**7-inch camera quadcopter: product brief**

**Who needs it, and why**
- Inspection and search crews fly a small four-rotor aircraft from its live picture. They own the fleet, crash it often and pay for each repair.
- They want an aircraft that they can mend from stock spares.

**Goals**
- 2,000 aircraft a year.
- Making cost of at most 260 euros, electronics included.
- A broken arm is changed with hand tools, with the electronics left in place.

**Size and mass**
- 420 x 350 mm over the turning propellers, antennas not counted.
- 550 g without battery.

**Flight**
- Payload of 1.5 kg under the belly, besides a 0.9 kg battery.
- Full thrust of at least 2.5 times the loaded weight.
- Propellers stay clear of each other, and the arms stay steady, at full thrust.
- Rotors balanced to G6.3, for a calm picture.
- Dry weather, with dust and grass at take-off.

**Must fit what crews already stock**
- Six-cell packs, 22.2 V nominal and 25.2 V full, with XT60 plugs and 20 mm straps.
- 7-inch propellers with a 5 mm bore and M5 nut.
- Motors with four M3 screws on a 19 mm circle.
- Control boards with M3 holes on a 30.5 mm square.
- 22 mm cameras with M2 side threads, set by hand from 0 to 40 degrees up.
- Video antennas with an SMA thread.

**Maker**
- A small assembly firm with its own machining and a bench for electronics. Outside suppliers offer casting, sheet metal, moulding, printing, composites, springs, circuit boards, heat treatment and coating.

**Design reasoning**

**What the brief asks of each rotor**

I expect about 685 g for the aircraft, of which the leads take about 30 g. With a 0.9 kg pack and 1.5 kg of payload it weighs 3.085 kg, or 30.3 N, so each rotor hovers at 7.6 N. The 2.5 times margin asks for 19 N each. I design for 22 N, which is also the load on each arm. Without payload, 88 N on 1.585 kg gives 56 m/s², so the pack presses on the frame with 50 N.

**Fitting four 178 mm discs into 420 x 350 mm**

Two discs in line take 356 mm before any gap, so 350 mm can't hold them. Staggering them loses too. With centres 184 mm apart but only 172 mm lengthwise, the front pair must stand 65 mm further out on each side than the rear pair, and the aircraft grows to 492 mm wide.

I keep the discs in line, 6.3 mm apart, on arms of 113.5 mm at 36 degrees: 420 x 363 mm. Arms of 116 mm, at 32 degrees in front and 38 behind, would put the front disc edges 60 degrees off the line of sight instead of 55, but make the aircraft 433 mm wide. The length I put to the buyer: will 363 mm do?

**A frame that crews can mend**

| Option | For | Against |
|---|---|---|
| Arms in one piece with the bottom plate | fewest screws | one crash scraps a plate of about 280 x 230 mm |
| Folding arms | packs small | four hinges, with play and mass; nobody asked for folding |
| Four loose arms between two plates | a crash costs one blank of about 170 x 27 mm | needs a stiff root joint |

The third wins on repair cost. One arm shape serves all four places, with two arms lying upside down, so crews stock one spare. Each root is a fork. One prong butts on the arm across the aircraft and the other on the arm of its own side, with 0.04 mm of play, so the arm can't swing on its two M3 screws. The fork also lets it slide out past the head of a board screw.

Top and bottom plates stand 32 mm apart on eight standoffs. The board screws end 1.5 mm below the top plate. The pack is strapped on top, which leaves the belly free. Without a strap of its own the payload could drop, so a second 20 mm strap runs through slots in the bottom plate and over the clamp plate, between the arms and under the boards. The plate edges under both straps must be rubbed round, as routed carbon frays webbing; the model still has them square.

**The sheet: price against stiffness**

Phenolic laminate would suit the price aim. The arm shows what that would cost. It is 5.5 mm thick, about 16 mm wide and free for 107.5 mm:

- Phenolic, about 7 GPa: 22 x 107.5³ / (3 x 7,100 x 222) = 5.8 mm of bend.
- Carbon-epoxy, 50 GPa: 0.8 mm.

Strength is no problem for carbon-epoxy: 2,415 N mm at the outer root hole gives about 31 MPa, and some three times that at the hole's edge, against roughly 500 MPa. Stiffness is. A phenolic arm would tip its motor by nearly 5 degrees and bring the discs to about 3 mm apart, before the blades stretch. **A phenolic frame serves for fitting and bench work and must not fly.** Every plate and arm is therefore carbon-epoxy of at least 50 GPa, with its weave along each arm. Its motor tips by 1.5 x 0.8 / 107.5 = 0.011 rad. The discs turn 35 mm above the arms, so they close by 2 x 35 x 0.011 x sin 36° = 0.5 mm, to 5.8 mm apart.

**Motor and propeller as one problem**

A gearbox would add a wearing part at 21,500 rpm, so an outrunner drives each propeller directly.

- **Thrust:** the ideal power for 22 N through this disc is about 420 W. The propeller takes 0.29 N m at 21,500 rpm, or 650 W, a believable ratio.
- **Current:** 1,500 rpm/V gives 6.4 mN m per ampere, so full thrust takes 45 A and a hover 16 A.
- **Motor:** 0.32 N m at peak against an estimated 0.29, to be measured on a thrust stand; 0.2 N m steady against 0.1 in the hover. Full stick is therefore for seconds.
- **Voltage:** 14.3 V of back-EMF plus 45 A x 0.06 ohm is 17 V. Flight controller and speed controller each cap the mean motor voltage there, so a fresh pack can't overdrive the winding.
- **Bearings:** two shielded 685 bearings keep most dust out. Thrust pulls the lower one against a shoulder; 22 N is small beside a rating of roughly 0.7 kN.

The bell stays open for cooling. A steel ring carries the magnets' flux, and an aluminium cap carries ring and propeller. The cap's 14 teeth space the magnets, which are bonded to both cap and ring and key them together. The shaft slides out of its bearings once one screw is undone, so bearings can be changed.

A blade of about 2 g, centred 40 mm out, pulls 0.002 x 0.040 x 2,251² = 405 N. Over some 27 mm² at the root that is 15 MPa on average. I estimate 43 MPa at the blend, against 62 MPa yield for polycarbonate. That leaves out fatigue, so a spin test with many runs up to full speed must confirm it.

**Camera tilt**

The camera hangs between two side plates on two M2 screws. At 56 m/s², 12 g acting 10 mm off the pivot needs 7 mN m. Two screws at an assumed 100 N each, with friction of 0.15 at 1.5 mm radius, hold 45 mN m.

**Materials and processes at 2,000 a year**

| Piece | Material | Process | What it asks of the shape |
|---|---|---|---|
| Plates, arms | carbon-epoxy laminate | drilled, routed | flat; relieved corners at tabs |
| Standoff | aluminium 6061-T6 | turned, anodised | both ends alike |
| Motor base, bell cap | aluminium 7075-T6 | turned, milled, anodised | round forms, then windows and scallops |
| Rotor ring | steel S355 | turned from tube, painted | plain ring |
| Shaft | stainless steel 420 | turned, hardened, ground | three ground seats |
| Propellers | PC | injection moulded | draft, 0.5 mm trailing edge |
| Soft mount | silicone | compression moulded | pin for the bore |
| Battery pad | rubber | die cut | flat |
| Wire guard | PVC | sawn from extruded channel | constant section |
| Controllers | FR4 | etched, placed, reflowed | 30.5 mm hole square |

Routing needs no tooling. Eight thousand propellers a year, plus spares, justify two moulds.

Stators, magnets, bearings, camera, radios, antennas, plugs, straps and screws are bought.

**Power and wiring**

A loaded hover draws about 26 A from the pack. Full stick draws 4 x 45 x 17 / 22.2 = 138 A, well above the plug's 60 A, so both controllers turn the throttle back after 5 s. How hot the plug gets in that time is still to be measured. There is no fuse, as a blown one would drop the aircraft.

Motor leads run on the arms under guards. The battery leads are tied to the middle standoffs, more than 3 mm above the transmitter's fins, and pass through a sleeved window in the antenna plate. Camera and radios plug in.

**Assembly and repair**

1. Press the nuts into the clamp plate, fit the board screws, slide in the arms and screw on the bottom plate.
2. Add standoffs, payload strap and bench-built motors.
3. Fit the boards on soft mounts and solder the motor leads.
4. Fit radios, antenna plate and camera, then guards, top plate and battery strap. Propellers go on last.

To change an arm, cut the tape, peel off the guard, undo four motor screws and two root screws, and slide it out. The motor stays on its leads.

**Check against the brief**

| Target | Verdict |
|---|---|
| 420 x 350 mm | width not yet shown: 2 x 120.82 + 178.13 = 419.8 mm as drawn, and the propellers' tolerance and stretch must still be worked into the last 0.2 mm; length missed: 363 mm |
| 550 g | missed: about 685 g, to be weighed; a lighter motor for 19 N must be worked out to save the 135 g, over two fifths of what the four motors weigh, and whatever legs add, at the cost of spare thrust |
| 1.5 kg payload, 2.5 times thrust | thrust 88 / 30.3 = 2.9 by calculation, to be tested; the lighter motor brings it down to 4 x 19 / 30.3 = 2.5, with nothing to spare, so its thrust must be measured before it is chosen; payload missed in part, as a strap holds it but landing legs must still be worked out |
| Discs clear, arms steady | discs 5.8 mm apart and arms bent by 0.8 mm at full thrust, by calculation; to be tested, once the arms' resonance with the rotors has been worked out |
| G6.3 | missed as drawn: play in the bore can set a propeller of about 7 g off centre by 0.05 mm, or 0.35 g mm, where a rotor of about 45 g may have 45 x 6.3 / 2,251 = 0.13; it must be balanced with its propeller on, by putty inside the bell, again after each propeller change, and tested |
| Dust | to be tested; bearings shielded, motors open |
| Stock packs and spares | met: XT60 plug, 20 mm strap, 5 mm shaft with M5 nut, M3 holes on 19 mm circle and 30.5 mm square, 22 mm camera on M2 screws, SMA socket; two stock boards at once only with the limits below |
| Camera 0 to 40 degrees | met: it turns from 58 degrees down to 110 up |
| Arm change | met: six screws, no soldering |
| 260 euros | not costed; one arm shape and stock channel serve it, but carbon-epoxy sheet costs more than phenolic; all parts and labour must be added up before release |

Weak spots that stay open:

- The lens stands about 5 mm ahead of the nose, so a post or branch that comes between the front propellers hits it first. The nose must be lengthened past it, or a guard added.
- A burnt-out motor needs three joints resoldered. I ask the buyer whether crews can do that.
- Landing legs must be added, or the load can tip the aircraft with its propellers turning. Their height, stance and strength have to be worked out from the payload's size, which the buyer must give.
- The payload strap is to be tested at twice the 1.5 x 88 / 3.085 = 43 N that the load pulls at full thrust.
- The thick trailing edges cost some efficiency, not yet measured.
- The current limits depend on firmware settings. Without them, a full pack would drive the propellers to about 30,000 rpm and 43 x (30 / 21.5)² = 84 MPa, past yield. Flight controller and speed controller therefore each hold the 17 V cap and the 5 s limit by themselves, so that a stock board in place of one leaves the limits of the other. Crews must not swap both boards for stock ones that lack these limits; the buyer must say which boards they stock, so that their settings can be checked.

The model that follows has neither the landing legs nor the lighter motor. I hold back its release for both, for the open points above, and for the buyer's answer on the length and the payload's size.

design.py (build123d, millimetres) builds the pieces and their assembly, and ends with product, the parts list, where each made piece names the folder of its shop programs. Its other words: bodies: what moves as one, the first standing still; joins: how the copies of a body hold; joints: a tree, each at 0 in the pose drawn; holds_by: the pair that keeps a setting, or hand, or load; flexible: thin and springy; cables: drawn only; order: each copy with the way it comes from, and how far; show: about six seconds of the product at work; in_place: wound, tied or threaded where it sits; carries: the load of its use; yearly: how many are made in a year; spec: the ratings, loads, sizes and flows of such a product; drives: what moves each axis; tools: tool points with their payload; balances: it walks, flies, swims or balances. Part 1 of 2:

FILE: design.py
"""7-inch FPV camera quadcopter. Nose toward -y, the aircraft's left toward +x, origin on the floor under the board stack."""
from math import atan2, cos, degrees, radians, sin, sqrt, tan

from build123d import *


# ---- Screws
M2, M3, M5 = 2, 3, 5
M2_HOLE, M3_HOLE, M3_CLOSE_HOLE = 2.2, 3.2, 3.1
BUTTON_D, BUTTON_H = 5.7, 1.65  # ISO 7380 M3
FRAME_SCREW_L, ARM_SCREW_L, MOTOR_SCREW_L, STACK_SCREW_L, SHAFT_SCREW_L, CAMERA_SCREW_L = 6, 12, 10, 25, 5, 5
PRESS_NUT_D, PRESS_NUT_H, PRESS_NUT_SHANK, PRESS_NUT_SHANK_L = 6.3, 1.5, 4.2, 0.9

# ---- Frame: thicknesses and heights
LAMINATE = "carbon-epoxy laminate, 3K twill"  # plates and arms are sized for this sheet, 50 GPa or more with its weave along each arm, and fly in no softer one
BOTTOM_T, ARM_T, CLAMP_T, TOP_T = 2, 5.5, 2, 2
STANDOFF_L, STANDOFF_D, STANDOFF_WAIST, STANDOFF_END, STANDOFF_TAPER = 32, 6, 5, 4.5, 1
STANDOFF_THREAD, M3_CORE = 5.5, 2.5  # drilled right through
BOTTOM_Z = BUTTON_H
DECK_Z = BOTTOM_Z + BOTTOM_T
CLAMP_Z = DECK_Z + ARM_T
STACK_Z = CLAMP_Z + CLAMP_T
TOP_Z = DECK_Z + STANDOFF_L

# ---- Frame: plan. Outlines are lists of corners (x, y, radius)
BODY_HALF, TAIL_Y, CORNER_R = 21, 116.5, 4.5
END_POST_X, NOSE_POST_Y, TAIL_POST_Y, MID_POST_X, MID_POST_Y = 16.5, -108, 112, 13, 40
FORK_HALF, FORK_MOUTH_Y, FORK_END_Y, FORK_APEX_Y = 8, -104.5, -83.5, -120.5
TAIL_NOTCH_HALF, TAIL_NOTCH_Y = 9, 90
WING_X, WING_Y = 33.5, 39
NOSE = [(0, FORK_END_Y + 2, 15), (FORK_HALF, FORK_END_Y, 1.5), (FORK_HALF, FORK_MOUTH_Y, 2), (BODY_HALF, FORK_APEX_Y, CORNER_R)]
TOP_HALF = [*NOSE, (BODY_HALF, TAIL_Y, CORNER_R), (TAIL_NOTCH_HALF, TAIL_Y, 3), (TAIL_NOTCH_HALF, TAIL_NOTCH_Y, 2), (0, TAIL_NOTCH_Y - 2.5, 14)]
BOTTOM_HALF = [*NOSE, (BODY_HALF, -WING_Y, 5), (WING_X, -WING_Y, 6), (WING_X, WING_Y, 6), (BODY_HALF, WING_Y, 5), (BODY_HALF, TAIL_Y, CORNER_R)]
CLAMP_QUARTER = [(23, 7, 8), (WING_X, 16, 5), (WING_X, WING_Y - 1.5, 5), (26, WING_Y - 1.5, 4), (10, 22, 10)]
CLAMP_HALF = [(x, -y, r) for x, y, r in reversed(CLAMP_QUARTER)] + CLAMP_QUARTER
CLAMP_WINDOW_D, BOTTOM_WINDOW_D = 25, 15
TOP_DIAMOND, TOP_DIAMOND_X, TOP_DIAMOND_Y, DIAMOND_R = 8, 9.5, 61, 1
BOTTOM_DIAMOND, BOTTOM_DIAMOND_YS = 6, (-70, -54, 92)
SPARE_PITCH, SPARE_Y = 20, -70  # 20 x 20 M2 board pattern
STRAP_W, STRAP_T, STRAP_PITCH, STRAP_TURNS, BUCKLE_L, BUCKLE_WIRE = 20, 0.8, 0.9, 3, 7, 1.6  # standard 20 x 300 battery strap
BUCKLE_X, BUCKLE_Z = -12, (STRAP_TURNS - 1) * STRAP_PITCH + STRAP_T + BUCKLE_WIRE / 2
STRAP_SLOT_X, STRAP_SLOT_L, STRAP_SLOT_W = 27, STRAP_W + 2, 3
KEY_HOLE = 4  # lets a hex key reach the stack screws
PAD_L, PAD_W, PAD_T, PAD_R = 73, 41, 2, 1  # keeps the battery off the screw heads

# ---- Arms; x runs from between the root screws to the motor
ROOT_X, ROOT_Y, ARM_L, FRONT_SWEEP, REAR_SWEEP = 29, 25.5, 113.5, 36, 36
ROOT_PITCH, ROOT_SKEW = 13, 55
ROOT_HALF, SHANK_HALF, NECK_HALF, FOOT_HALF, TOE_HALF, TOE_L = 10, 8.3, 6.7, 14.2, 10.4, 20
SHANK_FROM, SHANK_TO, NECK_X = 8, 32, 95.5
# Each root is a fork: one prong butts on the arm across the aircraft, the other on the arm of its own side, so that no arm can swing
BUTT_GAP, BUTT_Y, PRONG_Y = 0.04, 6.5, -6.3
BUTT_X = (BUTT_GAP / 2 - ROOT_X + BUTT_Y * sin(radians(FRONT_SWEEP))) / cos(radians(FRONT_SWEEP))
REAR_ROOT_X = BUTT_GAP / 2 - BUTT_X * cos(radians(REAR_SWEEP)) + BUTT_Y * sin(radians(REAR_SWEEP))
ARM_SIDE = [(0, ROOT_HALF, 10), (SHANK_FROM, SHANK_HALF, 10), (SHANK_TO, SHANK_HALF, 20), (NECK_X, NECK_HALF, 12),
            (ARM_L - 1, FOOT_HALF, 11), (ARM_L + 8, TOE_HALF, 6), (ARM_L + TOE_L - 5.5, TOE_HALF, 7)]
HEAD_RELIEF_AT, HEAD_RELIEF_D, SHAFT_RELIEF_D = (-16.6, -0.9), 7.8, 11
GUARD_FROM, GUARD_L, GUARD_W, GUARD_TOP_W, GUARD_H, GUARD_WALL = 12, 79.5, 12.6, 10.4, 3.4, 0.5
TAPE_W, TAPE_T = 17, 0.3

# ---- Motor 2812
MOTOR_PCD = 19  # standard motor foot: 4 x M3 on a 19 mm circle
BASE_D, BASE_H, SCALLOP_D, SCALLOP_PCD = 24.5, 4.5, 12, 26.6
TUBE_D, TUBE_TOP, TUBE_STEP_D, TUBE_BORE, GLUE = 13.5, 20, 14.5, 9.9, 0.04
BEARING_D, BEARING_W, INNER_RING_D, OUTER_RING_BORE = 11, 5, 6.9, 7.3  # 685ZZ
SEAT_D = BEARING_D - 0.014  # N7
LOWER_BEARING_Z, UPPER_BEARING_Z = 1.5, TUBE_TOP - BEARING_W
STATOR_D, STATOR_H, STATOR_Z, SLOTS, YOKE_D, TOOTH_W, SHOE_T, SLOT_GAP, END_TURN = 28, 12, 7.5, 12, 16.6, 2.2, 0.9, 1.6, 2
BELL_D, RING_BORE, RING_Z, RING_H, RING_EDGE, RING_PRESS = 33, 30.8, 4, 17, 0.2, 0.07  # the ring's wall carries the magnets' flux
POLES, MAGNET_W, AIR_GAP = 14, 4.7, 0.25
NOTCH_W, NOTCH_H = MAGNET_W + 0.1, 2  # the cap's teeth space the magnets, and key the cap to them and the ring
SEAM_Z, SPIGOT_Z, SPIGOT_BORE = RING_Z + RING_H, STATOR_Z + STATOR_H, 29.4
TEETH_Z = SPIGOT_Z - NOTCH_H
RIM_Z, RIM_BORE, WEB_Z, CROWN_Z, BOSS_Z, BOSS_D = 25, 30, 23.5, 26, 28, 13
SPOKES, SPOKE_W, SPOKE_SLOT_W, WINDOW_IN_R, WINDOW_OUT_R, WINDOW_R = 5, 4.8, 1.8, 7, 14.6, 1.3
SHAFT_D, JOURNAL_FIT, SHAFT_PLAY, PRESS, COLLAR_D = 5, -0.006, 0.02, 0.03, 6.8  # g5: the rotor slides out of its bearings by hand
SHAFT_OUT, SHAFT_THREAD, SHAFT_TAPPED, SHAFT_DRILLED = 16, 9.5, 5.5, 8
O_RING_CORD, O_RING_GAP, WASHER_D, WASHER_T = 1, 0.8, 7, 0.5
SHIM_T = 0.3  # picked for each motor from 0.1 to 0.7, so that the O-ring is squeezed by 0.2 whatever the bearings' widths
SHAFT_Z, SHAFT_TOP = LOWER_BEARING_Z - SHIM_T - O_RING_GAP, BOSS_Z + SHAFT_OUT
LEAD_IN = 0.3

# ---- Propeller 7 x 4 x 3. Blade rows: radius, leading edge y and z, trailing edge y and z, thickness
BLADES, HUB_D, HUB_H, HUB_BORE, CAMBER, ROOT_BLEND = 3, 13.5, 8.5, 5.08, 0.03, 0.8
TRAILING_EDGE = 0.5
AEROFOIL = [(0.015, 0.34), (0.06, 0.64), (0.15, 0.89), (0.3, 1), (0.55, 0.93), (0.8, 0.66), (0.92, 0.34), (1, 0)]  # share of the chord, share of the swell
HUB_DRAFT, HUB_POCKET_R, HUB_POCKET_W, HUB_POCKET_ARC, HUB_POCKET_H = 0.6, 4.6, 1.6, 85, 7
# The root is wide and thick, so that both edges run into the hub without a notch
BLADE = [(3.5, 5, 6.2, -5.2, 2.4, 3.4), (12, 6.8, 7.8, -7.4, 0.8, 2.3), (21, 7.8, 7.9, -8.4, 0.7, 2.1), (33, 8.1, 7.5, -8.6, 1.3, 2),
         (47, 7.9, 6.8, -8, 2, 1.9), (62, 6.9, 6.1, -6.6, 2.7, 1.7), (75, 4.8, 5.4, -5, 3.2, 1.5), (84, 2.4, 4.9, -3.9, 3.6, 1.3), (89, -1, 4.2, -3.4, 3.8, 1)]
NUT_FLANGE_D, NUT_FLANGE_H, NUT_AF, NUT_HEX_H, NUT_H = 11.8, 1, 8, 5, 7.1  # DIN 6926 M5
NYLON_D, NYLON_H, CRIMP_D = 6.6, 1.6, 6.2  # the shaft's full thread runs right through the nylon ring

# ---- Board stack
STACK_PITCH, BOARD_HOLE, BOARD_T = 30.5, 4, 1.6  # standard 30.5 x 30.5 M3 pattern
MOUNT_D, MOUNT_FOOT, MOUNT_HEAD = 6.2, 4, 2.2  # drawn free; the lock nuts squeeze them by about a tenth
MOUNT_H = MOUNT_FOOT + BOARD_T + MOUNT_HEAD
MOUNT_Z = STACK_Z + PRESS_NUT_H  # on the press nuts that lock the stack screws to the clamp plate
ESC_W, ESC_L, ESC_R, FC_W, FC_L, FC_R = 45, 45, 7, 39, 41, 4
ESC_Z = MOUNT_Z + MOUNT_FOOT
FC_Z = ESC_Z + MOUNT_H
MOTOR_PAD_X, MOTOR_PAD_YS, MOTOR_PAD_W, MOTOR_PAD_L, SOLDER_H = 20.2, (3, 9, 15), 3.2, 4.4, 2.6
BATTERY_PAD_X, BATTERY_PAD_Y, BATTERY_PAD_HOLE = 7.6, 19.2, 3
CAP_D, CAP_L, CAP_Y, CAP_PITCH, CAP_LEAD_D, CAP_PAD_Y = 10, 20, 24, 5, 0.6, 20.5
CAP_TILT = 20  # it rises with the battery leads, and its vent faces the air above the transmitter
SH_PITCH, SH_L, SH_H, SH_IN, SH_OUT, SH_SETBACK, PLUG_GRIP = 1, 4.25, 2.9, 3, 2, 1, 0.04  # standard JST SH socket and plug
# Ways, x and end of the board. No two sockets of the flight controller take the same plug
SOCKETS = {"Harness": (8, -3, -1), "Camera": (3, 7.5, -1), "Transmitter": (5, 6, 1), "Receiver": (4, -6.5, 1)}

# ---- Camera
PIVOT_Y, PIVOT_Z, TILT = -96, DECK_Z + 16.8, 8
CAMERA_W, CAMERA_FRONT, CAMERA_BACK, CAMERA_THREAD = 22, 6, 9, 4.5  # standard 22 mm mini camera, M2 side threads
LENS_D, LENS_TIP, LENS_BARREL_D, LENS_RING_D, LENS_FLUTES = 14, 21, 12, 15, 24  # M12 lens
CHEEK_T, CHEEK_FRONT, CHEEK_BACK, CHEEK_SPARE_YS = 1.5, -103.5, -86.5, (-100.5, -91)
TAB_Y, TAB_L, TAB_H, RELIEF_D = -97, 9, 2, 1.6
TAB_SLOT_L, TAB_SLOT_W = 9.9, 1.6  # the round ends bite the tab's four corners
NIP = 0.04  # camera and antenna plates stand so much proud at each shoulder, so that the frame screws clamp them
CHEEK_X = CAMERA_W / 2 + CHEEK_T / 2
TILT_DOWN, TILT_UP, TILT_FLOWN = 58, 110, 40
LEAD_PLUG_W, LEAD_PLUG_T, LEAD_PLUG_L, LEAD_PLUG_IN, LEAD_PLUG_PITCH = 9.2, 3.2, 4, 2.5, 1.25  # six-way plug of 1.25 mm pitch, on camera and transmitter

# ---- Antenna plate; v runs down its slope from the middle of the top plate's slot
MAST_T, MAST_SLOPE, MAST_SLOT_Y, MAST_TAB_W, MAST_TAB_L, MAST_FOOT_X, MAST_FOOT_W = 2, 45, 74.5, 8, 2.8, 9.5, 5
MAST_HALF, MAST_WAIST, MAST_ARCH_V, MAST_ARCH_HALF = 15.5, 12, 33, 4.5
LEAD_WINDOW_V, LEAD_WINDOW_W, LEAD_WINDOW_H, LEAD_WINDOW_R = 12, 18, 10, 2  # the XT60 passes through it
SMA_V, SMA_HOLE, SMA_D, SMA_PITCH, SMA_AF, SMA_L, SMA_NUT_H = 27, 6.5, 6.35, 0.706, 8, 11, 1.8  # SMA bulkhead, 1/4-36
MAST_SPAN = (STANDOFF_L + 2 * NIP) / sin(radians(MAST_SLOPE))
MAST_TOP_V = TOP_T / 2 / sin(radians(MAST_SLOPE)) + MAST_T / 2
MAST_FOOT_V = MAST_TOP_V + MAST_SPAN - MAST_T
MAST_SLOT_W = (MAST_TAB_L + MAST_T) * cos(radians(MAST_SLOPE)) - NIP
MAST_INSET = (MAST_TAB_L - MAST_T) / 2 * cos(radians(MAST_SLOPE))  # from the middle of a slot to where the plate's middle plane enters it
MAST_FOOT_Y = MAST_SLOT_Y + STANDOFF_L + 2 * (NIP + MAST_INSET)

# ---- Radio and battery plug
VTX_Y, VTX_W, SPACER_D, SPACER_H, VTX_BODY_H, FIN_H, FIN_T, FIN_PITCH, FINS = 63, 36, 5.5, 9, 4.5, 2, 1, 2.4, 10
VTX_Z = DECK_Z + SPACER_H
MMCX_X, MMCX_Y, MMCX_Z, MMCX_W, MMCX_L, MMCX_CRIMP_D = -21.5, 65, VTX_Z + 3.2, 4, 15, 2.4
RX_X, RX_Y, RX_W, RX_L, RX_H = 4, 62, 12, 19, 4
TIE_W, TIE_T, TIE_HEAD = 1.8, 0.8, 3.6
DIPOLE_Z, DIPOLE_HALF, DIPOLE_DROOP, DIPOLE_WIRE_D, DIPOLE_TIP_D, DIPOLE_TIP_L, DIPOLE_BODY_D, DIPOLE_BODY_HALF = DECK_Z + 5, 73.5, 4, 2, 3.6, 16, 5, 21
DIPOLE_Y = TAIL_POST_Y + STANDOFF_D / 2 + DIPOLE_BODY_D / 2
STEM_D, STEM_STRAIGHT, STEM_BEND, STEM_R, STEM_END, RADOME_D, RADOME_H = 3.6, 45, 7, 400, 43, 17, 13
PLUG_AT, PLUG_SLOPE, PLUG_W, PLUG_T, PLUG_L, PLUG_PITCH, SHEATH_L = (-2, 105.5, 51.5), 40, 15.8, 8.2, 15, 7.2, 9.5  # XT60H male
PIN_D, CUP_D, CUP_L = 3.5, 4.4, 4
MOTOR_WIRE_D, BATTERY_WIRE_D, SIGNAL_WIRE_D, COAX_D = 2.2, 4, 0.8, 1.8
LEAD_TIE_Z, SLEEVE_L, SLEEVE_T, SLEEVE_SLOPE = 26, 12, 0.5, 20  # two ties hold the battery leads above the transmitter's fins, and a sleeve guards them in the window

# ---- Supply and drives
PACK_VOLTS, FULL_VOLTS, RPM_PER_VOLT, PEAK_AMPS = 22.2, 25.2, 1500, 50
PLUG_AMPS, BURST_AMPS = 60, 140  # from the pack: steady, and for 5 s at full stick
MOTOR_VOLTS = 17  # flight controller and speed controller each measure the pack and cap every motor's duty at this mean voltage

UP = (Align.CENTER, Align.CENTER, Align.MIN)


# ---- Patterns and sketches that several pieces share
def square(pitch, y=0):
    return [(sx * pitch / 2, y + sy * pitch / 2) for sx in (-1, 1) for sy in (-1, 1)]


def polar(r, angle):
    return r * cos(radians(angle)), r * sin(radians(angle))


def both_sides(half):
    """The corners of a whole outline from those of its left half."""
    return half + [(-x, y, r) for x, y, r in reversed(half) if x]


def outline(corners):
    """A polygon with a radius at each corner."""
    with BuildSketch() as sketch:
        Polygon(*[corner[:2] for corner in corners], align=None)
        for x, y, r in corners:
            if r:
                fillet(sketch.vertices().sort_by_distance((x, y, 0))[0], r)
    face = sketch.sketch.face()
    return face if face.normal_at().Z > 0 else -face


def mortise(tab):
    """The slot for a tab of the antenna plate, a push fit both ways, with its corners relieved for the cutter."""
    with BuildSketch() as sketch:
        Rectangle(tab - NIP, MAST_SLOT_W)
        with GridLocations(tab - NIP - 1, MAST_SLOT_W - 1, 2, 2):
            Circle(RELIEF_D / 2)
    return sketch.sketch


def section(points):
    """Half of a round piece, as (radius, z)."""
    with BuildSketch(Plane.XZ) as sketch:
        Polygon(*points, align=None)
    return sketch.sketch


# The arms and rotors: name, side, end, sense of turning (1 anticlockwise), angle of the first blade
ROTORS = [("front right", -1, -1, 1, 63), ("rear right", -1, 1, -1, 19), ("rear left", 1, 1, 1, 16), ("front left", 1, -1, -1, 51)]


def arm_frame(side, end):
    """On the top face of an arm, between its root screws, with x toward the motor."""
    x, y = polar(1, FRONT_SWEEP if end < 0 else REAR_SWEEP)
    return Location((side * (ROOT_X if end < 0 else REAR_ROOT_X), end * ROOT_Y, CLAMP_Z), (0, 0, degrees(atan2(end * y, side * x))))


ARM_FRAMES = [arm_frame(side, end) for _, side, end, _, _ in ROTORS]
ARM_PLACES = [frame * (Pos(0, 0, -ARM_T) if side == end else Rot(180, 0, 0)) for frame, (_, side, end, _, _) in zip(ARM_FRAMES, ROTORS)]
MOTOR_PLACES = [frame * Pos(ARM_L, 0, 0) for frame in ARM_FRAMES]
ROTOR_PLACES = [Location(motor.position, (0, 0, rotor[4])) for motor, rotor in zip(MOTOR_PLACES, ROTORS)]
ROOT_HOLES = [polar(way * ROOT_PITCH / 2, ROOT_SKEW) for way in (1, -1)]
ARM_SCREWS = [tuple((place * Pos(x, y)).position)[:2] for place in ARM_PLACES for x, y in ROOT_HOLES]
MOTOR_HOLES = [polar(MOTOR_PCD / 2, 45 + 90 * k) for k in range(4)]
POSTS = [(side * x, y) for x, y in ((END_POST_X, NOSE_POST_Y), (MID_POST_X, -MID_POST_Y), (MID_POST_X, MID_POST_Y), (END_POST_X, TAIL_POST_Y)) for side in (-1, 1)]
STACK_HOLES, VTX_HOLES = square(STACK_PITCH), square(STACK_PITCH, VTX_Y)
PRESS_NUTS = ARM_SCREWS + STACK_HOLES
TAB_SLOTS = [(side * CHEEK_X, TAB_Y) for side in (-1, 1)]


# ---- Frame
def make_top_plate():
    with BuildPart() as plate:
        extrude(outline(both_sides(TOP_HALF)), TOP_T)
        with BuildSketch():
            with Locations(*POSTS):
                Circle(M3_HOLE / 2)
            with Locations((-TOP_DIAMOND_X, TOP_DIAMOND_Y), (TOP_DIAMOND_X, TOP_DIAMOND_Y)):
                RectangleRounded(TOP_DIAMOND, TOP_DIAMOND, DIAMOND_R, rotation=45)
            with Locations(*TAB_SLOTS):
                SlotOverall(TAB_SLOT_L, TAB_SLOT_W, rotation=90)
            with Locations((0, MAST_SLOT_Y)):
                add(mortise(MAST_TAB_W))
        extrude(amount=TOP_T, mode=Mode.SUBTRACT)
    return plate.part


def make_bottom_plate():
    with BuildPart() as plate:
        extrude(outline(both_sides(BOTTOM_HALF)), BOTTOM_T)
        with BuildSketch():
            with Locations(*POSTS, *VTX_HOLES):
                Circle(M3_HOLE / 2)
            with Locations(*ARM_SCREWS):
                Circle(M3_CLOSE_HOLE / 2)
            with Locations(*STACK_HOLES):
                Circle(KEY_HOLE / 2)
            Circle(BOTTOM_WINDOW_D / 2)
            with Locations(*square(SPARE_PITCH, SPARE_Y)):
                Circle(M2_HOLE / 2)
            with Locations(*[(0, y) for y in BOTTOM_DIAMOND_YS]):
                RectangleRounded(BOTTOM_DIAMOND, BOTTOM_DIAMOND, DIAMOND_R, rotation=45)
            with Locations((-STRAP_SLOT_X, 0), (STRAP_SLOT_X, 0)):
                SlotOverall(STRAP_SLOT_L, STRAP_SLOT_W, rotation=90)
            with Locations(*TAB_SLOTS):
                SlotOverall(TAB_SLOT_L, TAB_SLOT_W, rotation=90)
            with Locations((-MAST_FOOT_X, MAST_FOOT_Y), (MAST_FOOT_X, MAST_FOOT_Y)):
                add(mortise(MAST_FOOT_W))
        extrude(amount=BOTTOM_T, mode=Mode.SUBTRACT)
    return plate.part


def make_clamp_plate():
    with BuildPart() as plate:
        extrude(outline(both_sides(CLAMP_HALF)), CLAMP_T)
        with BuildSketch():
            Circle(CLAMP_WINDOW_D / 2)
            with Locations(*PRESS_NUTS):
                Circle(PRESS_NUT_SHANK / 2)
        extrude(amount=CLAMP_T, mode=Mode.SUBTRACT)
    return plate.part


def root_nose():
    """The face that meets the arm of the same side, then the two that meet the other side: one on a front arm, one on a rear arm. At equal sweeps these two lie in line."""
    lean, half = radians((REAR_SWEEP - FRONT_SWEEP) / 2), radians((REAR_SWEEP + FRONT_SWEEP) / 2)
    reach = (2 * ROOT_Y * cos(lean) + (ROOT_X - REAR_ROOT_X) * sin(lean) - BUTT_GAP) / 2
    heel, tip = (-(reach + y * cos(half)) / sin(half) for y in (-ROOT_HALF, PRONG_Y))
    return [(heel, -ROOT_HALF, 2), (tip, PRONG_Y, 1), (tip, BUTT_Y + (tip - BUTT_X) / tan(radians(FRONT_SWEEP)), 0), (BUTT_X, BUTT_Y, 0),
            (BUTT_X + (ROOT_HALF - BUTT_Y) * tan(radians(REAR_SWEEP)), ROOT_HALF, 1)]


def make_arm():
    """One shape for all four: two of them lie upside down."""
    corners = [*root_nose(), *ARM_SIDE, (ARM_L + TOE_L, 0, 11), *[(x, -y, r) for x, y, r in reversed(ARM_SIDE)]]
    with BuildPart() as arm:
        extrude(outline(corners), ARM_T)
        with BuildSketch():
            with Locations(*ROOT_HOLES):
                Circle(M3_CLOSE_HOLE / 2)
            with Locations(*[(ARM_L + x, y) for x, y in MOTOR_HOLES]):
                Circle(M3_HOLE / 2)
            with Locations(HEAD_RELIEF_AT):  # forked round the head of a stack screw, so that the arm pulls out with only its own screws undone
                Circle(HEAD_RELIEF_D / 2)
                Rectangle(ROOT_X, HEAD_RELIEF_D, align=(Align.MAX, Align.CENTER))
            with Locations((ARM_L, 0)):
                Circle(SHAFT_RELIEF_D / 2)
        extrude(amount=ARM_T, mode=Mode.SUBTRACT)
    return arm.part


def make_camera_plate():
    """Flat: x along the aircraft from the pivot, y up from the bottom plate."""
    tab_x = TAB_Y - PIVOT_Y
    with BuildPart() as plate:
        with BuildSketch() as shape:
            with Locations((CHEEK_FRONT - PIVOT_Y, -NIP)):
                Rectangle(CHEEK_BACK - CHEEK_FRONT, STANDOFF_L + 2 * NIP, align=(Align.MIN, Align.MIN))
            with Locations((tab_x, STANDOFF_L / 2)):
                Rectangle(TAB_L, STANDOFF_L + 2 * TAB_H)
                with GridLocations(TAB_L + RELIEF_D, STANDOFF_L + 2 * NIP, 2, 2):  # reliefs, so that the shoulders seat
                    Circle(RELIEF_D / 2, mode=Mode.SUBTRACT)
            with Locations(*[(y - PIVOT_Y, PIVOT_Z - DECK_Z) for y in (PIVOT_Y, *CHEEK_SPARE_YS)]):
                Circle(M2_HOLE / 2, mode=Mode.SUBTRACT)
        extrude(amount=CHEEK_T)
    return plate.part


def make_antenna_plate():
    """Flat, with y = -v. Its tab stands in the top plate and its feet in the bottom plate."""
    tab, foot_in, foot_out = MAST_TAB_W / 2, MAST_FOOT_X - MAST_FOOT_W / 2, MAST_FOOT_X + MAST_FOOT_W / 2
    half = [(tab, MAST_TAB_L - MAST_TOP_V, 0), (tab, -MAST_TOP_V, 0), (MAST_HALF, -MAST_TOP_V, 2), (MAST_HALF, -LEAD_WINDOW_V, 15), (MAST_WAIST, -SMA_V, 25),
            (MAST_HALF, -MAST_FOOT_V, 0), (foot_out, -MAST_FOOT_V, 0), (foot_out, -MAST_FOOT_V - MAST_TAB_L, 0), (foot_in, -MAST_FOOT_V - MAST_TAB_L, 0),
            (foot_in, -MAST_FOOT_V, 3), (MAST_ARCH_HALF, -MAST_ARCH_V, 4)]
    roots = [(side * (x + RELIEF_D / 2), -v) for side in (-1, 1) for x, v in ((tab, MAST_TOP_V), (foot_out, MAST_FOOT_V))]
    with BuildPart() as plate:
        extrude(outline(both_sides(half)), MAST_T)
        with BuildSketch():
            with Locations(*roots):
                Circle(RELIEF_D / 2)
            with Locations((0, -LEAD_WINDOW_V)):
                RectangleRounded(LEAD_WINDOW_W, LEAD_WINDOW_H, LEAD_WINDOW_R)
            with Locations((0, -SMA_V)):
                Circle(SMA_HOLE / 2)
        extrude(amount=MAST_T, mode=Mode.SUBTRACT)
    return plate.part


def standoff_outside():
    end, waist = STANDOFF_D / 2, STANDOFF_WAIST / 2
    low = [(end - LEAD_IN, 0), (end, LEAD_IN), (end, STANDOFF_END), (waist, STANDOFF_END + STANDOFF_TAPER)]
    return low + [(r, STANDOFF_L - z) for r, z in reversed(low)]


def blind_thread(d, pitch, tapped, drilled):
    """A tapped hole that runs up from z = 0, with the rest of its core hole and the drill's point."""
    core = (d - pitch) / 2
    return [(d / 2, 0), (d / 2, tapped), (core, tapped), (core, drilled), (0, drilled + core / tan(radians(70)))]


def make_standoff():
    hole = [(M3 / 2, 0), (M3 / 2, STANDOFF_THREAD), (M3_CORE / 2, STANDOFF_THREAD)]
    with BuildPart() as standoff:
        revolve(section([*reversed(hole), *standoff_outside(), *[(r, STANDOFF_L - z) for r, z in hole]]), Axis.Z)
    return standoff.part


def make_battery_pad():
    with BuildPart() as pad:
        with BuildSketch():
            RectangleRounded(PAD_W, PAD_L, PAD_R)
        extrude(amount=PAD_T)
    return pad.part


def make_strap_buckle():
    """A ring of wire; z = 0 is the top of the pad."""
    with BuildPart() as buckle:
        with BuildSketch(Plane.XY.offset(BUCKLE_Z), mode=Mode.PRIVATE) as ring:
            with Locations((BUCKLE_X - BUCKLE_L / 2, 0)):
                RectangleRounded(BUCKLE_L, STRAP_W + 2 * BUCKLE_WIRE, BUCKLE_WIRE)
        with BuildSketch(Plane.XZ), Locations((BUCKLE_X, BUCKLE_Z)):
            Circle(BUCKLE_WIRE / 2)
        sweep(path=ring.sketch.wire())
    return buckle.part


def make_battery_strap():
    """Stowed, wound round the top plate and its pad. Let out, it closes round them and a pack of 44 x 66 with 80 of overlap."""
    corners = []
    for out in (STRAP_T / 2 + k * STRAP_PITCH for k in range(STRAP_TURNS)):
        x, under = BODY_HALF + LEAD_IN + out, -TOP_T - PAD_T - out
        corners += [(STRAP_PITCH - x, under), (x, under), (x, out), (-x, out)]
    with BuildPart() as strap:
        with BuildSketch(Plane.XZ):
            with BuildLine():
                FilletPolyline(*corners[:-1], (BUCKLE_X, corners[-1][1]), radius=STRAP_PITCH)
            trace(line_width=STRAP_T)
            with Locations((BUCKLE_X, BUCKLE_Z)):  # the sewn eye
                Circle(BUCKLE_WIRE / 2 + STRAP_T)
                Circle(BUCKLE_WIRE / 2, mode=Mode.SUBTRACT)
        extrude(amount=STRAP_W / 2, both=True)
    return strap.part


def make_payload_strap():
    """Drawn in one turn, through the bottom plate's slots and over the clamp plate. Let out, it closes round the payload."""
    width, height = 2 * STRAP_SLOT_X + STRAP_T, STACK_Z - BOTTOM_Z
    with BuildPart() as strap:
        with BuildSketch(Plane.XZ), Locations((0, BOTTOM_Z + height / 2)):
            RectangleRounded(width + 2 * STRAP_T, height + 2 * STRAP_T, STRAP_T + LEAD_IN)
            RectangleRounded(width, height, LEAD_IN, mode=Mode.SUBTRACT)
        extrude(amount=STRAP_W / 2, both=True)
    return strap.part


def guard_section():
    foot, top = GUARD_W / 2, GUARD_TOP_W / 2
    half = [(top - 0.7 * GUARD_WALL, GUARD_H - GUARD_WALL), (foot - GUARD_WALL, 0), (foot, 0), (top, GUARD_H)]
    return half + [(-y, z) for y, z in reversed(half)]


def make_wire_guard():
    with BuildPart() as guard:
        with BuildSketch(Plane.YZ):
            Polygon(*guard_section(), align=None)
        extrude(amount=GUARD_L)
    return guard.part


def make_tape():
    half = [(SHANK_HALF, -ARM_T), (SHANK_HALF, 0), (GUARD_TOP_W / 2, GUARD_H)]
    with BuildPart() as tape:
        with BuildSketch(Plane.YZ):
            core = Polygon(*half, *[(-y, z) for y, z in reversed(half)], align=None)
            offset(amount=TAPE_T)
            add(core, mode=Mode.SUBTRACT)
        extrude(amount=TAPE_W)
    return tape.part


# ---- Motor
def base_outside():
    tube = (TUBE_D - GLUE) / 2
    return [(BASE_D / 2 - LEAD_IN, 0), (BASE_D / 2, LEAD_IN), (BASE_D / 2, BASE_H), (TUBE_STEP_D / 2, BASE_H), (TUBE_STEP_D / 2, STATOR_Z),
            (tube, STATOR_Z), (tube, TUBE_TOP - LEAD_IN), (tube - LEAD_IN, TUBE_TOP)]


def make_motor_base():
    seat, bore, lower = SEAT_D / 2, TUBE_BORE / 2, LOWER_BEARING_Z + BEARING_W
    inside = [(seat + LEAD_IN, TUBE_TOP), (seat, TUBE_TOP - LEAD_IN), (seat, UPPER_BEARING_Z), (bore, UPPER_BEARING_Z), (bore, lower), (seat, lower),
              (seat, LEAD_IN), (seat + LEAD_IN, 0)]
    with BuildPart() as base:
        revolve(section(base_outside() + inside), Axis.Z)
        with BuildSketch():
            with PolarLocations(SCALLOP_PCD / 2, 4):  # air for the windings, and the way out for the leads
                Circle(SCALLOP_D / 2)
            with Locations(*MOTOR_HOLES):
                Circle(M3 / 2)
        extrude(amount=BASE_H, mode=Mode.SUBTRACT)
    return base.part


def make_stator_core():
    with BuildPart() as core:
        with BuildSketch(Plane.XY.offset(STATOR_Z)):
            Circle(STATOR_D / 2)
            Circle(STATOR_D / 2 - SHOE_T, mode=Mode.SUBTRACT)
            with PolarLocations(STATOR_D / 2, SLOTS, 180 / SLOTS):
                Rectangle(4 * SHOE_T, SLOT_GAP, mode=Mode.SUBTRACT)
            with PolarLocations(0, SLOTS):
                Rectangle(STATOR_D / 2 - SHOE_T / 2, TOOTH_W, align=(Align.MIN, Align.CENTER))
            Circle(YOKE_D / 2)
            Circle(TUBE_D / 2, mode=Mode.SUBTRACT)
        extrude(amount=STATOR_H)
    return core.part


def make_stator_winding():
    """Twelve coils, and the ring of links between them."""
    inner, outer, middle = YOKE_D / 2 + 0.1, STATOR_D / 2 - SHOE_T - 0.5, STATOR_Z + STATOR_H / 2
    with BuildPart() as coil:
        for r, build in ((inner, END_TURN - 0.5), (outer, END_TURN)):
            half = r * tan(radians(180 / SLOTS)) - 0.2
            with BuildSketch(Plane.YZ.offset(r)), Locations((0, middle)):
                RectangleRounded(2 * half, STATOR_H + 2 * build, build)
        loft()
        with Locations((outer, 0, middle)):
            Box(2 * outer, TOOTH_W, STATOR_H, mode=Mode.SUBTRACT)
    with BuildPart() as winding:
        with PolarLocations(0, SLOTS):
            add(coil.part)
        with BuildSketch(Plane.XY.offset(STATOR_Z - END_TURN)):
            Circle(inner + 1.6)
            Circle(inner + 0.6, mode=Mode.SUBTRACT)
        extrude(amount=END_TURN / 2)
    return winding.part


def make_bell_cap():
    bore, spigot, rim = SHAFT_D / 2, (RING_BORE + RING_PRESS) / 2, BELL_D / 2
    with BuildPart() as cap:
        revolve(section([(bore + LEAD_IN, WEB_Z), (SPIGOT_BORE / 2, WEB_Z), (SPIGOT_BORE / 2, TEETH_Z), (spigot - LEAD_IN, TEETH_Z), (spigot, TEETH_Z + LEAD_IN),
                         (spigot, SEAM_Z), (rim - LEAD_IN, SEAM_Z), (rim, SEAM_Z + LEAD_IN), (rim, RIM_Z - LEAD_IN), (rim - LEAD_IN, RIM_Z), (RIM_BORE / 2, RIM_Z),
                         (BOSS_D / 2, CROWN_Z), (BOSS_D / 2, BOSS_Z), (bore, BOSS_Z), (bore, WEB_Z + LEAD_IN)]), Axis.Z)
        extrude(bell_windows(), BOSS_Z, mode=Mode.SUBTRACT)
        with Locations((0, 0, TEETH_Z)), PolarLocations(SPIGOT_BORE / 2, POLES):
            Box(NOTCH_W, NOTCH_W, NOTCH_H, align=UP, mode=Mode.SUBTRACT)
    return cap.part


def bell_windows():
    """The windows between the spokes, and the slot that splits each spoke."""
    with BuildSketch() as windows:
        Circle(WINDOW_OUT_R)
        Circle(WINDOW_IN_R, mode=Mode.SUBTRACT)
        with PolarLocations(0, SPOKES):
            Rectangle(BELL_D, SPOKE_W, align=(Align.MIN, Align.CENTER), mode=Mode.SUBTRACT)
        fillet(windows.vertices(), WINDOW_R)
        with PolarLocations((WINDOW_IN_R + WINDOW_OUT_R) / 2, SPOKES):
            SlotOverall(WINDOW_OUT_R - WINDOW_IN_R, SPOKE_SLOT_W)
    return windows.sketch


def make_rotor_ring():
    with BuildPart() as ring:
        with BuildSketch(Plane.XY.offset(RING_Z)):
            Circle(BELL_D / 2)
            Circle(RING_BORE / 2, mode=Mode.SUBTRACT)
        extrude(amount=RING_H)
        chamfer(ring.edges().filter_by(GeomType.CIRCLE), RING_EDGE)
    return ring.part


def make_magnet():
    inner, outer = STATOR_D / 2 + AIR_GAP, (RING_BORE - GLUE) / 2
    with BuildPart() as magnet:
        with BuildSketch(Plane.XY.offset(STATOR_Z)):
            Circle(outer)
            Circle(inner, mode=Mode.SUBTRACT)
            Rectangle(BELL_D, MAGNET_W, align=(Align.MIN, Align.CENTER), mode=Mode.INTERSECT)
        extrude(amount=STATOR_H)
    return magnet.part


def shaft_outside(stock=0.0):
    """Journal, collar, press seat and propeller seat; stock is what the lathe leaves on the ground seats."""
    journal, seat, neck = ((SHAFT_D + fit) / 2 + stock for fit in (JOURNAL_FIT, PRESS, -SHAFT_PLAY))
    thread = SHAFT_TOP - SHAFT_THREAD
    return [(journal - LEAD_IN, SHAFT_Z), (journal, SHAFT_Z + LEAD_IN), (journal, TUBE_TOP), (COLLAR_D / 2, TUBE_TOP), (COLLAR_D / 2, WEB_Z), (seat, WEB_Z),
            (seat, BOSS_Z - LEAD_IN), (neck, BOSS_Z), (neck, thread - LEAD_IN), (M5 / 2, thread), (M5 / 2, SHAFT_TOP - 0.5), (M5 / 2 - 0.5, SHAFT_TOP)]


def make_shaft():
    hole = [(r, SHAFT_Z + z) for r, z in blind_thread(M3, 0.5, SHAFT_TAPPED, SHAFT_DRILLED)]
    with BuildPart() as shaft:
        revolve(section([*reversed(hole), *shaft_outside(), (0, SHAFT_TOP)]), Axis.Z)
    return shaft.part


def make_ring(outside, bore, width):
    with BuildPart() as ring:
        with BuildSketch():
            Circle(outside / 2)
            Circle(bore / 2, mode=Mode.SUBTRACT)
        extrude(amount=width)
    return ring.part


def make_o_ring():
    with BuildPart() as ring:
        Torus((SHAFT_D + O_RING_CORD) / 2, O_RING_CORD / 2)
    return ring.part


# ---- Propeller
def blade_line(row, sense, side):
    """Points from the leading to the trailing edge: the upper face (side 1), the lower face (-1) or the camber line (0)."""
    _, lead_y, lead_z, trail_y, trail_z, thick = row
    points = []
    for f, swell in [(0, 0), *AEROFOIL]:
        camber, depth = 4 * CAMBER * (lead_y - trail_y) * f * (1 - f), f * TRAILING_EDGE + swell * (thick - 0.3 * TRAILING_EDGE)
        points.append((sense * (lead_y + f * (trail_y - lead_y)), lead_z + f * (trail_z - lead_z) + camber + side * depth / 2))
    return points


def blade_section(row, sense):
    """One curve from the trailing edge round the nose and back."""
    upper, lower = blade_line(row, sense, 1), blade_line(row, sense, -1)
    with BuildSketch(Plane.YZ.offset(row[0])) as aerofoil:
        with BuildLine():
            Spline(*reversed(upper), *lower[1:])
            Line(lower[-1], upper[-1])
        make_face()
    return aerofoil.sketch.face()


def hub_pocket():
    """Cores the hub out from below, between two blades."""
    with BuildPart() as pocket:
        for z in (0, HUB_POCKET_H):
            with BuildSketch(Plane.XY.offset(z)):
                with BuildLine(mode=Mode.PRIVATE):
                    middle = CenterArc((0, 0), HUB_POCKET_R, 180 / BLADES - HUB_POCKET_ARC / 2, HUB_POCKET_ARC)
                SlotArc(middle, HUB_POCKET_W - 2 * z * tan(radians(HUB_DRAFT)))
        loft()
    return pocket.part


def make_propeller(sense):
    taper = HUB_H * tan(radians(HUB_DRAFT))
    with BuildPart() as blade:
        loft([blade_section(row, sense) for row in BLADE])
    with BuildPart() as propeller:
        Cone(HUB_D / 2, HUB_D / 2 - taper, HUB_H, align=UP)
        with PolarLocations(0, BLADES):
            add(blade.part)
        fillet(propeller.faces().filter_by(GeomType.CONE)[0].edges().filter_by(GeomType.BSPLINE), ROOT_BLEND)
        with PolarLocations(0, BLADES):
            add(hub_pocket(), mode=Mode.SUBTRACT)
        Cone(HUB_BORE / 2, HUB_BORE / 2 + taper, HUB_H, align=UP, mode=Mode.SUBTRACT)
    return propeller.part


def make_propeller_ccw():
    return make_propeller(1)


def make_propeller_cw():
    return make_propeller(-1)


def make_lock_nut(d, flats, hex_h, height, flange_d=0, flange_h=0):
    with BuildPart() as nut:
        with BuildSketch():
            RegularPolygon(flats / 2, 6, major_radius=False)
        extrude(amount=hex_h)
        if height > hex_h:
            Cylinder(flats / 2 - 0.15, height, align=UP)
            fillet(nut.edges().group_by(Axis.Z)[-1], flats / 8)
        if flange_d:
            revolve(section([(0, 0), (flange_d / 2, 0), (flange_d / 2, flange_h), (flats / 2 - 0.2, 2 * flange_h), (0, 2 * flange_h)]), Axis.Z)
        Cylinder(d / 2, height, align=UP, mode=Mode.SUBTRACT)
    return nut.part


def make_nylon_ring():
    with BuildPart() as ring:
        with BuildSketch(Plane.XY.offset(NUT_HEX_H)):
            Circle(NYLON_D / 2)
            Circle(M5 / 2, mode=Mode.SUBTRACT)
        extrude(amount=NYLON_H)
    return ring.part


def make_propeller_nut():
    with BuildPart() as nut:
        add(make_lock_nut(M5, NUT_AF, NUT_HEX_H, NUT_H, NUT_FLANGE_D, NUT_FLANGE_H))
        with Locations((0, 0, NUT_HEX_H)):
            Cylinder(NYLON_D / 2, NYLON_H, align=UP, mode=Mode.SUBTRACT)
            Cylinder(CRIMP_D / 2, NUT_H, align=UP, mode=Mode.SUBTRACT)
    return nut.part


def make_screw(d, length, head_d=BUTTON_D, head_h=BUTTON_H, key=2):
    with BuildPart() as screw:
        with BuildSketch(Plane.XZ):
            with BuildLine():
                Polyline((0.3 * head_d, head_h), (0, head_h), (0, -length), (d / 2, -length), (d / 2, 0), (head_d / 2, 0), (head_d / 2, 0.25))
                RadiusArc((head_d / 2, 0.25), (0.3 * head_d, head_h), -head_d / 2)
            make_face()
        revolve(axis=Axis.Z)
        with BuildSketch(Plane.XY.offset(head_h)):
            RegularPolygon(key / 2, 6, major_radius=False)
        extrude(amount=-0.7 * head_h, mode=Mode.SUBTRACT)
    return screw.part


def make_press_nut():
    with BuildPart() as nut:
        revolve(section([(M3 / 2, -PRESS_NUT_SHANK_L), (PRESS_NUT_SHANK / 2, -PRESS_NUT_SHANK_L), (PRESS_NUT_SHANK / 2, 0), (PRESS_NUT_D / 2, 0),
                         (PRESS_NUT_D / 2, PRESS_NUT_H), (M3 / 2, PRESS_NUT_H)]), Axis.Z)
    return nut.part


# ---- Boards
def make_board(width, length, corner):
    with BuildPart() as board:
        with BuildSketch():
            RectangleRounded(width, length, corner)
            with Locations(*STACK_HOLES):
                Circle(BOARD_HOLE / 2, mode=Mode.SUBTRACT)
        extrude(amount=BOARD_T)
    return board.part


def make_speed_controller():
    with BuildPart() as board:
        add(make_board(ESC_W, ESC_L, ESC_R))
        with Locations((-BATTERY_PAD_X, BATTERY_PAD_Y), (BATTERY_PAD_X, BATTERY_PAD_Y)):
            Hole(BATTERY_PAD_HOLE / 2)
    return board.part


def make_flight_controller():
    return make_board(FC_W, FC_L, FC_R)


def make_soft_mount():
    out, neck, above = MOUNT_D / 2, BOARD_HOLE / 2, MOUNT_FOOT + BOARD_T
    with BuildPart() as mount:
        revolve(section([(M3 / 2, 0), (out - LEAD_IN, 0), (out, LEAD_IN), (out, MOUNT_FOOT), (neck, MOUNT_FOOT), (neck, above), (out, above),
                         (out, MOUNT_H - LEAD_IN), (out - LEAD_IN, MOUNT_H), (M3 / 2, MOUNT_H)]), Axis.Z)
    return mount.part

def make_capacitor():
    with BuildPart() as capacitor:
        Cylinder(CAP_D / 2, CAP_L, align=UP)
        fillet(capacitor.edges().filter_by(GeomType.CIRCLE), 0.6)
        with Locations(Rot(-CAP_TILT, 0, 0) * Pos(0, 0, 1)), GridLocations(CAP_PITCH, 1, 2, 1):  # bent to lie on the board
            Cylinder(CAP_LEAD_D / 2, CAP_Y - CAP_PAD_Y + 2, align=(Align.CENTER, Align.CENTER, Align.MAX))
    return capacitor.part


def make_solder_joint():
    """The bead on a motor pad."""
    with BuildPart() as bead:
        with BuildSketch():
            RectangleRounded(MOTOR_PAD_W, MOTOR_PAD_L, 0.45 * MOTOR_PAD_W)
        extrude(amount=SOLDER_H)
        fillet(bead.edges().group_by(Axis.Z)[-1], 0.4 * MOTOR_PAD_W)
    return bead.part


def plug_nose(ways, grip=0.0):
    """The section of a plug in its socket; two rails along its lower edges key it."""
    with BuildSketch(Plane.XZ) as nose:
        with Locations((0, SH_H / 2)):
            Rectangle(ways * SH_PITCH + grip, 1.9 + grip)
        with Locations((0, 0.9)):
            Rectangle((ways + 1) * SH_PITCH + grip, 0.8 + grip)
    return nose.sketch


def make_socket(lead):
    """z = 0 is the board, and y = 0 the mouth, which faces -y."""
    ways = SOCKETS[lead][0]
    with BuildPart() as socket:
        Box((ways + 2) * SH_PITCH, SH_L, SH_H, align=(Align.CENTER, Align.MIN, Align.MIN))
        extrude(plug_nose(ways), SH_IN, dir=(0, 1, 0), mode=Mode.SUBTRACT)
    return socket.part


def make_plug(lead):
    ways = SOCKETS[lead][0]
    with BuildPart() as plug:
        with Locations((0, 0, SH_H / 2)):
            Box((ways + 2) * SH_PITCH, SH_OUT, SH_H - 0.3, align=(Align.CENTER, Align.MAX, Align.CENTER))
        extrude(plug_nose(ways, PLUG_GRIP), SH_IN, dir=(0, 1, 0))
    return plug.part


# ---- Camera, radio and plug
CAMERA_SOCKET = Location((0, CAMERA_W / 2 - 2.5, -CAMERA_BACK), (180, 0, 0))
VTX_SOCKET = Location(Plane.YZ.offset(VTX_W / 2)) * Pos(6, 2.5, 0)


def make_lead_plug(grip=PLUG_GRIP):
    """z = 0 is the mouth of its socket; two cut corners key it."""
    with BuildPart() as plug:
        with BuildSketch(Plane.XY.offset(-LEAD_PLUG_IN)):
            Rectangle(LEAD_PLUG_W + grip, LEAD_PLUG_T + grip)
            with GridLocations(LEAD_PLUG_W, 1, 2, 1), Locations((0, LEAD_PLUG_T / 2)):
                Rectangle(1.4, LEAD_PLUG_T, mode=Mode.SUBTRACT)
        extrude(amount=LEAD_PLUG_L)
    return plug.part


def make_camera():
    """z is the line of sight, from the pivot."""
    with BuildPart() as camera:
        with BuildSketch(Plane.XY.offset(-CAMERA_BACK)):
            RectangleRounded(CAMERA_W, CAMERA_W, 1)
        extrude(amount=CAMERA_BACK + CAMERA_FRONT)
        chamfer(camera.edges().group_by(Axis.Z)[-1], 0.8)
        ring, barrel, lens = LENS_RING_D / 2, LENS_BARREL_D / 2, LENS_D / 2
        revolve(section([(0, CAMERA_FRONT), (ring, CAMERA_FRONT), (ring, CAMERA_FRONT + 5), (barrel, CAMERA_FRONT + 5), (barrel, CAMERA_FRONT + 7), (lens, CAMERA_FRONT + 7),
                         (lens, LENS_TIP - 0.4), (lens - 0.4, LENS_TIP), (lens - 1.5, LENS_TIP), (2.2, LENS_TIP - 2), (1.2, LENS_TIP - 1.6), (0, LENS_TIP - 1.5)]), Axis.Z)
        with Locations((0, 0, CAMERA_FRONT + 2)), PolarLocations(ring + 0.1, LENS_FLUTES):  # grip of the lens's lock ring
            Cylinder(0.5, 3, align=UP, mode=Mode.SUBTRACT)
        with Locations(CAMERA_SOCKET):
            add(make_lead_plug(0), mode=Mode.SUBTRACT)
        with Locations(Plane.YZ.offset(CAMERA_W / 2), Plane.ZY.offset(CAMERA_W / 2)):
            Hole(M2 / 2, CAMERA_THREAD)
    return camera.part


def make_video_transmitter():
    sink = STACK_PITCH - SPACER_D - 1
    with BuildPart() as vtx:
        with BuildSketch():
            RectangleRounded(VTX_W, VTX_W, 2)
            with Locations(*STACK_HOLES):
                Circle(M3_HOLE / 2, mode=Mode.SUBTRACT)
        extrude(amount=BOARD_T)
        Box(VTX_W, sink, VTX_BODY_H, align=UP)
        Box(sink, VTX_W, VTX_BODY_H, align=UP)
        with Locations((0, 0, VTX_BODY_H)), GridLocations(1, FIN_PITCH, 1, FINS):
            Box(VTX_W, FIN_T, FIN_H, align=UP)
        with Locations(Location((-VTX_W / 2, MMCX_Y - VTX_Y, MMCX_Z - VTX_Z), (0, -90, 0))):  # MMCX socket
            Hole(1.2, 2.5)
        with Locations(VTX_SOCKET):
            add(make_lead_plug(0), mode=Mode.SUBTRACT)
    return vtx.part


def make_mmcx_plug():
    """Angled: the pin points to +x, the crimp sleeve to -y."""
    with BuildPart() as plug:
        Box(MMCX_W, MMCX_W, MMCX_W)
        chamfer(plug.edges(), 0.3)
        with Locations(Rot(0, 90, 0)):
            Cylinder(1.7, -MMCX_X - VTX_W / 2, align=UP)
            Cylinder(1.2, -MMCX_X - VTX_W / 2 + 2.3, align=UP)
        with Locations(Rot(90, 0, 0)):
            Cylinder(MMCX_CRIMP_D / 2, MMCX_L, align=UP)
    return plug.part


def make_receiver():
    with BuildPart() as receiver:
        Box(RX_W, RX_L, RX_H, align=UP)
        fillet(receiver.edges().filter_by(Axis.Y), 1)
    return receiver.part


def make_sma_socket():
    """z = 0 is the underside of the antenna plate."""
    with BuildPart() as socket:
        with BuildSketch():
            RegularPolygon(SMA_AF / 2, 6, major_radius=False)
        extrude(amount=-2)
        Cylinder(SMA_D / 2, SMA_L, align=UP)
        Cylinder(1.8, 7, align=(Align.CENTER, Align.CENTER, Align.MAX))
    return socket.part


def make_video_antenna():
    """z = 0 is the mouth of the coupling nut; the stem curves up, toward +y."""
    grip = SMA_L - MAST_T - SMA_NUT_H - 2
    with BuildPart() as antenna:
        with BuildSketch():
            RegularPolygon(SMA_AF / 2, 6, major_radius=False)
        extrude(amount=8)
        revolve(section([(0, 8), (3.4, 8), (3.4, 13), (2.6, 17), (2.6, 27), (0, 27)]), Axis.Z)
        with BuildLine(Plane.YZ) as stem:
            Line((0, 27), (0, STEM_STRAIGHT))
            JernArc((0, STEM_STRAIGHT), (0, 1), STEM_R, -STEM_BEND)
            bent = (STEM_R * (1 - cos(radians(STEM_BEND))), STEM_STRAIGHT + STEM_R * sin(radians(STEM_BEND)))
            PolarLine(bent, STEM_END, 90 - STEM_BEND)
        with BuildSketch(Plane.XY.offset(27)):
            Circle(STEM_D / 2)
        sweep(path=stem.wire())
        end = stem.edges().sort_by(Axis.Z)[-1]
        with BuildPart(mode=Mode.PRIVATE) as radome:
            Cylinder(RADOME_D / 2, RADOME_H, align=UP)
            fillet(radome.edges().filter_by(GeomType.CIRCLE), 1.2)
            Cylinder(2.6, 6, align=(Align.CENTER, Align.CENTER, Align.MAX))
        with Locations(Location(end.vertices().sort_by(Axis.Z)[-1].center(), (-STEM_BEND, 0, 0))):
            add(radome.part)
        Cylinder(SMA_D / 2, grip, align=UP, mode=Mode.SUBTRACT)
    return antenna.part


def make_dipole():
    reach = DIPOLE_HALF - DIPOLE_BODY_HALF
    with BuildPart() as element:
        Cylinder(DIPOLE_TIP_D / 2, DIPOLE_TIP_L, align=(Align.CENTER, Align.CENTER, Align.MAX))
        fillet(element.edges().filter_by(GeomType.CIRCLE), 1)
        with Locations((0, 0, -1)):
            Cylinder(DIPOLE_WIRE_D / 2, reach, align=(Align.CENTER, Align.CENTER, Align.MAX))
    with BuildPart() as dipole:
        Cylinder(DIPOLE_BODY_D / 2, 2 * DIPOLE_BODY_HALF, rotation=(0, 90, 0))
        with Locations((0, -2, 0)):
            Box(9, 10, DIPOLE_BODY_D + 0.6)
        for side in (-1, 1):
            with Locations(Location((side * DIPOLE_BODY_HALF, 0, 0), (0, side * (90 + DIPOLE_DROOP), 0)) * Pos(0, 0, reach)):
                add(element.part)
    return dipole.part


def make_tie(bundle, head_at):
    """A cable tie drawn tight round the section of a bundle."""
    with BuildPart() as tie:
        with BuildSketch():
            add(bundle)
            offset(amount=TIE_T)
        extrude(amount=TIE_W / 2, both=True)
        with Locations(head_at):
            Box(TIE_HEAD, TIE_HEAD, TIE_HEAD)
        extrude(bundle, TIE_HEAD, both=True, mode=Mode.SUBTRACT)
    return tie.part


def make_transmitter_tie():
    """Down through a corner hole of the transmitter, its spacer and the bottom plate, and up round their edges."""
    inner, top = STACK_PITCH / 2 + sqrt(M3_HOLE ** 2 - TIE_W ** 2) / 2, VTX_Z + BOARD_T
    corners = [(inner, BOTTOM_Z, 0), (BODY_HALF, BOTTOM_Z, 0), (BODY_HALF, DECK_Z, 0), (VTX_W / 2, top, 0), (inner, top, 0)]
    return make_tie(outline(corners), (VTX_W / 2 + TIE_HEAD / 2 + 0.2, VTX_Z))


def make_dipole_tie():
    """Lies at 45 degrees round a standoff and the dipole."""
    x, y = (STANDOFF_D * sqrt(2) + TIE_W) / 2, (STANDOFF_D + DIPOLE_BODY_D) / 2
    return make_tie(outline([(-x, -y, 1.5), (x, -y, 1.5), (x, y, 1.5), (-x, y, 1.5)]), (0, y + TIE_HEAD / 2))


def make_lead_tie():
    """Lies at 45 degrees round a standoff and a battery lead."""
    x, y = (STANDOFF_WAIST * sqrt(2) + TIE_W) / 2, (STANDOFF_WAIST + BATTERY_WIRE_D) / 2
    return make_tie(outline([(-x, -y, 1.5), (x, -y, 1.5), (x, y, 1.5), (-x, y, 1.5)]), (0, y + TIE_HEAD / 2))


def make_lead_sleeve():
    with BuildPart() as sleeve:
        with BuildSketch():
            SlotOverall(2 * (BATTERY_WIRE_D + SLEEVE_T), BATTERY_WIRE_D + 2 * SLEEVE_T)
            SlotOverall(2 * BATTERY_WIRE_D, BATTERY_WIRE_D, mode=Mode.SUBTRACT)
        extrude(amount=SLEEVE_L / 2, both=True)
    return sleeve.part


def make_capacitor_tie():
    """Binds the capacitor between the battery leads, so that its own wires don't carry it"""
    r, x, lead = CAP_D / 2, BATTERY_PAD_X + BATTERY_WIRE_D / 2, (BATTERY_WIRE_D - CAP_LEAD_D) / 2
    return make_tie(outline(both_sides([(2, -r, 3), (x, lead - 1.5, 1.5), (x, lead + 1.7, 1.5), (2, r, 3)])), (0, r + TIE_HEAD / 2))


def plug_section(inset):
    w, t = PLUG_W / 2 - inset, PLUG_T / 2 - inset
    return outline([(-w, -t, 0.4), (w - 2.4, -t, 0.4), (w, 2.4 - t, 0.4), (w, t - 2.4, 0.4), (w - 2.4, t, 0.4), (-w, t, 0.4)])


def make_battery_plug():
    with BuildPart() as plug:
        extrude(plug_section(0), PLUG_L)
        extrude(Pos(0, 0, PLUG_L) * plug_section(0.9), -8, mode=Mode.SUBTRACT)
        with GridLocations(PLUG_PITCH, 1, 2, 1):
            Cylinder(PIN_D / 2, PLUG_L, align=UP, mode=Mode.SUBTRACT)
    return plug.part


def make_plug_pin():
    with BuildPart() as pin:
        Cylinder(PIN_D / 2, PLUG_L - 1, align=UP)
        fillet(pin.edges().group_by(Axis.Z)[-1], 0.8)
        with Locations((0, 0, PLUG_L - 1)), PolarLocations(0, 2, angular_range=180):  # slit crosswise, so that it springs
            Box(PIN_D, 0.5, 10, mode=Mode.SUBTRACT)
        Cylinder(CUP_D / 2, CUP_L, align=(Align.CENTER, Align.CENTER, Align.MAX))  # solder cup
    return pin.part


def make_plug_sheath():
    with BuildPart() as sheath:
        extrude(plug_section(0.4), -SHEATH_L)
        with Locations(*[(-1, side * (PLUG_T / 2 - 0.4), -SHEATH_L / 2 + 2.2 * k) for side in (-1, 1) for k in (-1, 0, 1)]):  # grip
            Box(8, 0.8, 1, mode=Mode.SUBTRACT)
        with Locations((0, 0, -SHEATH_L)), GridLocations(PLUG_PITCH, 1, 2, 1):
            Hole(CUP_D / 2 + 0.1)
    return sheath.part


# ---- Places
CAMERA_PLACE = Location((0, PIVOT_Y, PIVOT_Z), (90 - TILT, 0, 0))
PIVOT_PLACES = [Location((side * (CAMERA_W / 2 + CHEEK_T), PIVOT_Y, PIVOT_Z), (0, side * 90, 0)) for side in (-1, 1)]
LEAD_PLUG_PLACES = [CAMERA_PLACE * CAMERA_SOCKET, Pos(0, VTX_Y, VTX_Z) * VTX_SOCKET]
MAST_PLACE = Location(Plane((0, MAST_SLOT_Y + MAST_INSET - TOP_T / 2, TOP_Z + NIP + TOP_T / 2), x_dir=(-1, 0, 0), z_dir=(0, *polar(1, 90 - MAST_SLOPE)))) * Pos(0, 0, -MAST_T / 2)
SMA_PLACE = MAST_PLACE * Pos(0, -SMA_V, 0)
PLUG_PLACE = Location(PLUG_AT, (PLUG_SLOPE - 90, 0, 0)) * Pos(0, 0, SHEATH_L)
CAP_PLACE = Location((0, CAP_Y, ESC_Z + BOARD_T + CAP_LEAD_D / 2), (CAP_TILT - 90, 0, 0))
CAP_TIE_PLACE = CAP_PLACE * Location((0, 0, CAP_L / 3), (180, 0, 0))
SLEEVE_PLACE = Location((MAST_PLACE * Pos(0, -LEAD_WINDOW_V, MAST_T / 2)).position, (SLEEVE_SLOPE - 90, 0, 0))
LEAD_TIE_PLACES = [Location((side * (MID_POST_X - BATTERY_WIRE_D / 2), MID_POST_Y, LEAD_TIE_Z), (-45, 0, -side * 90)) for side in (-1, 1)]
MOTOR_PADS = [(side * MOTOR_PAD_X, end * y) for _, side, end, _, _ in ROTORS for y in MOTOR_PAD_YS]
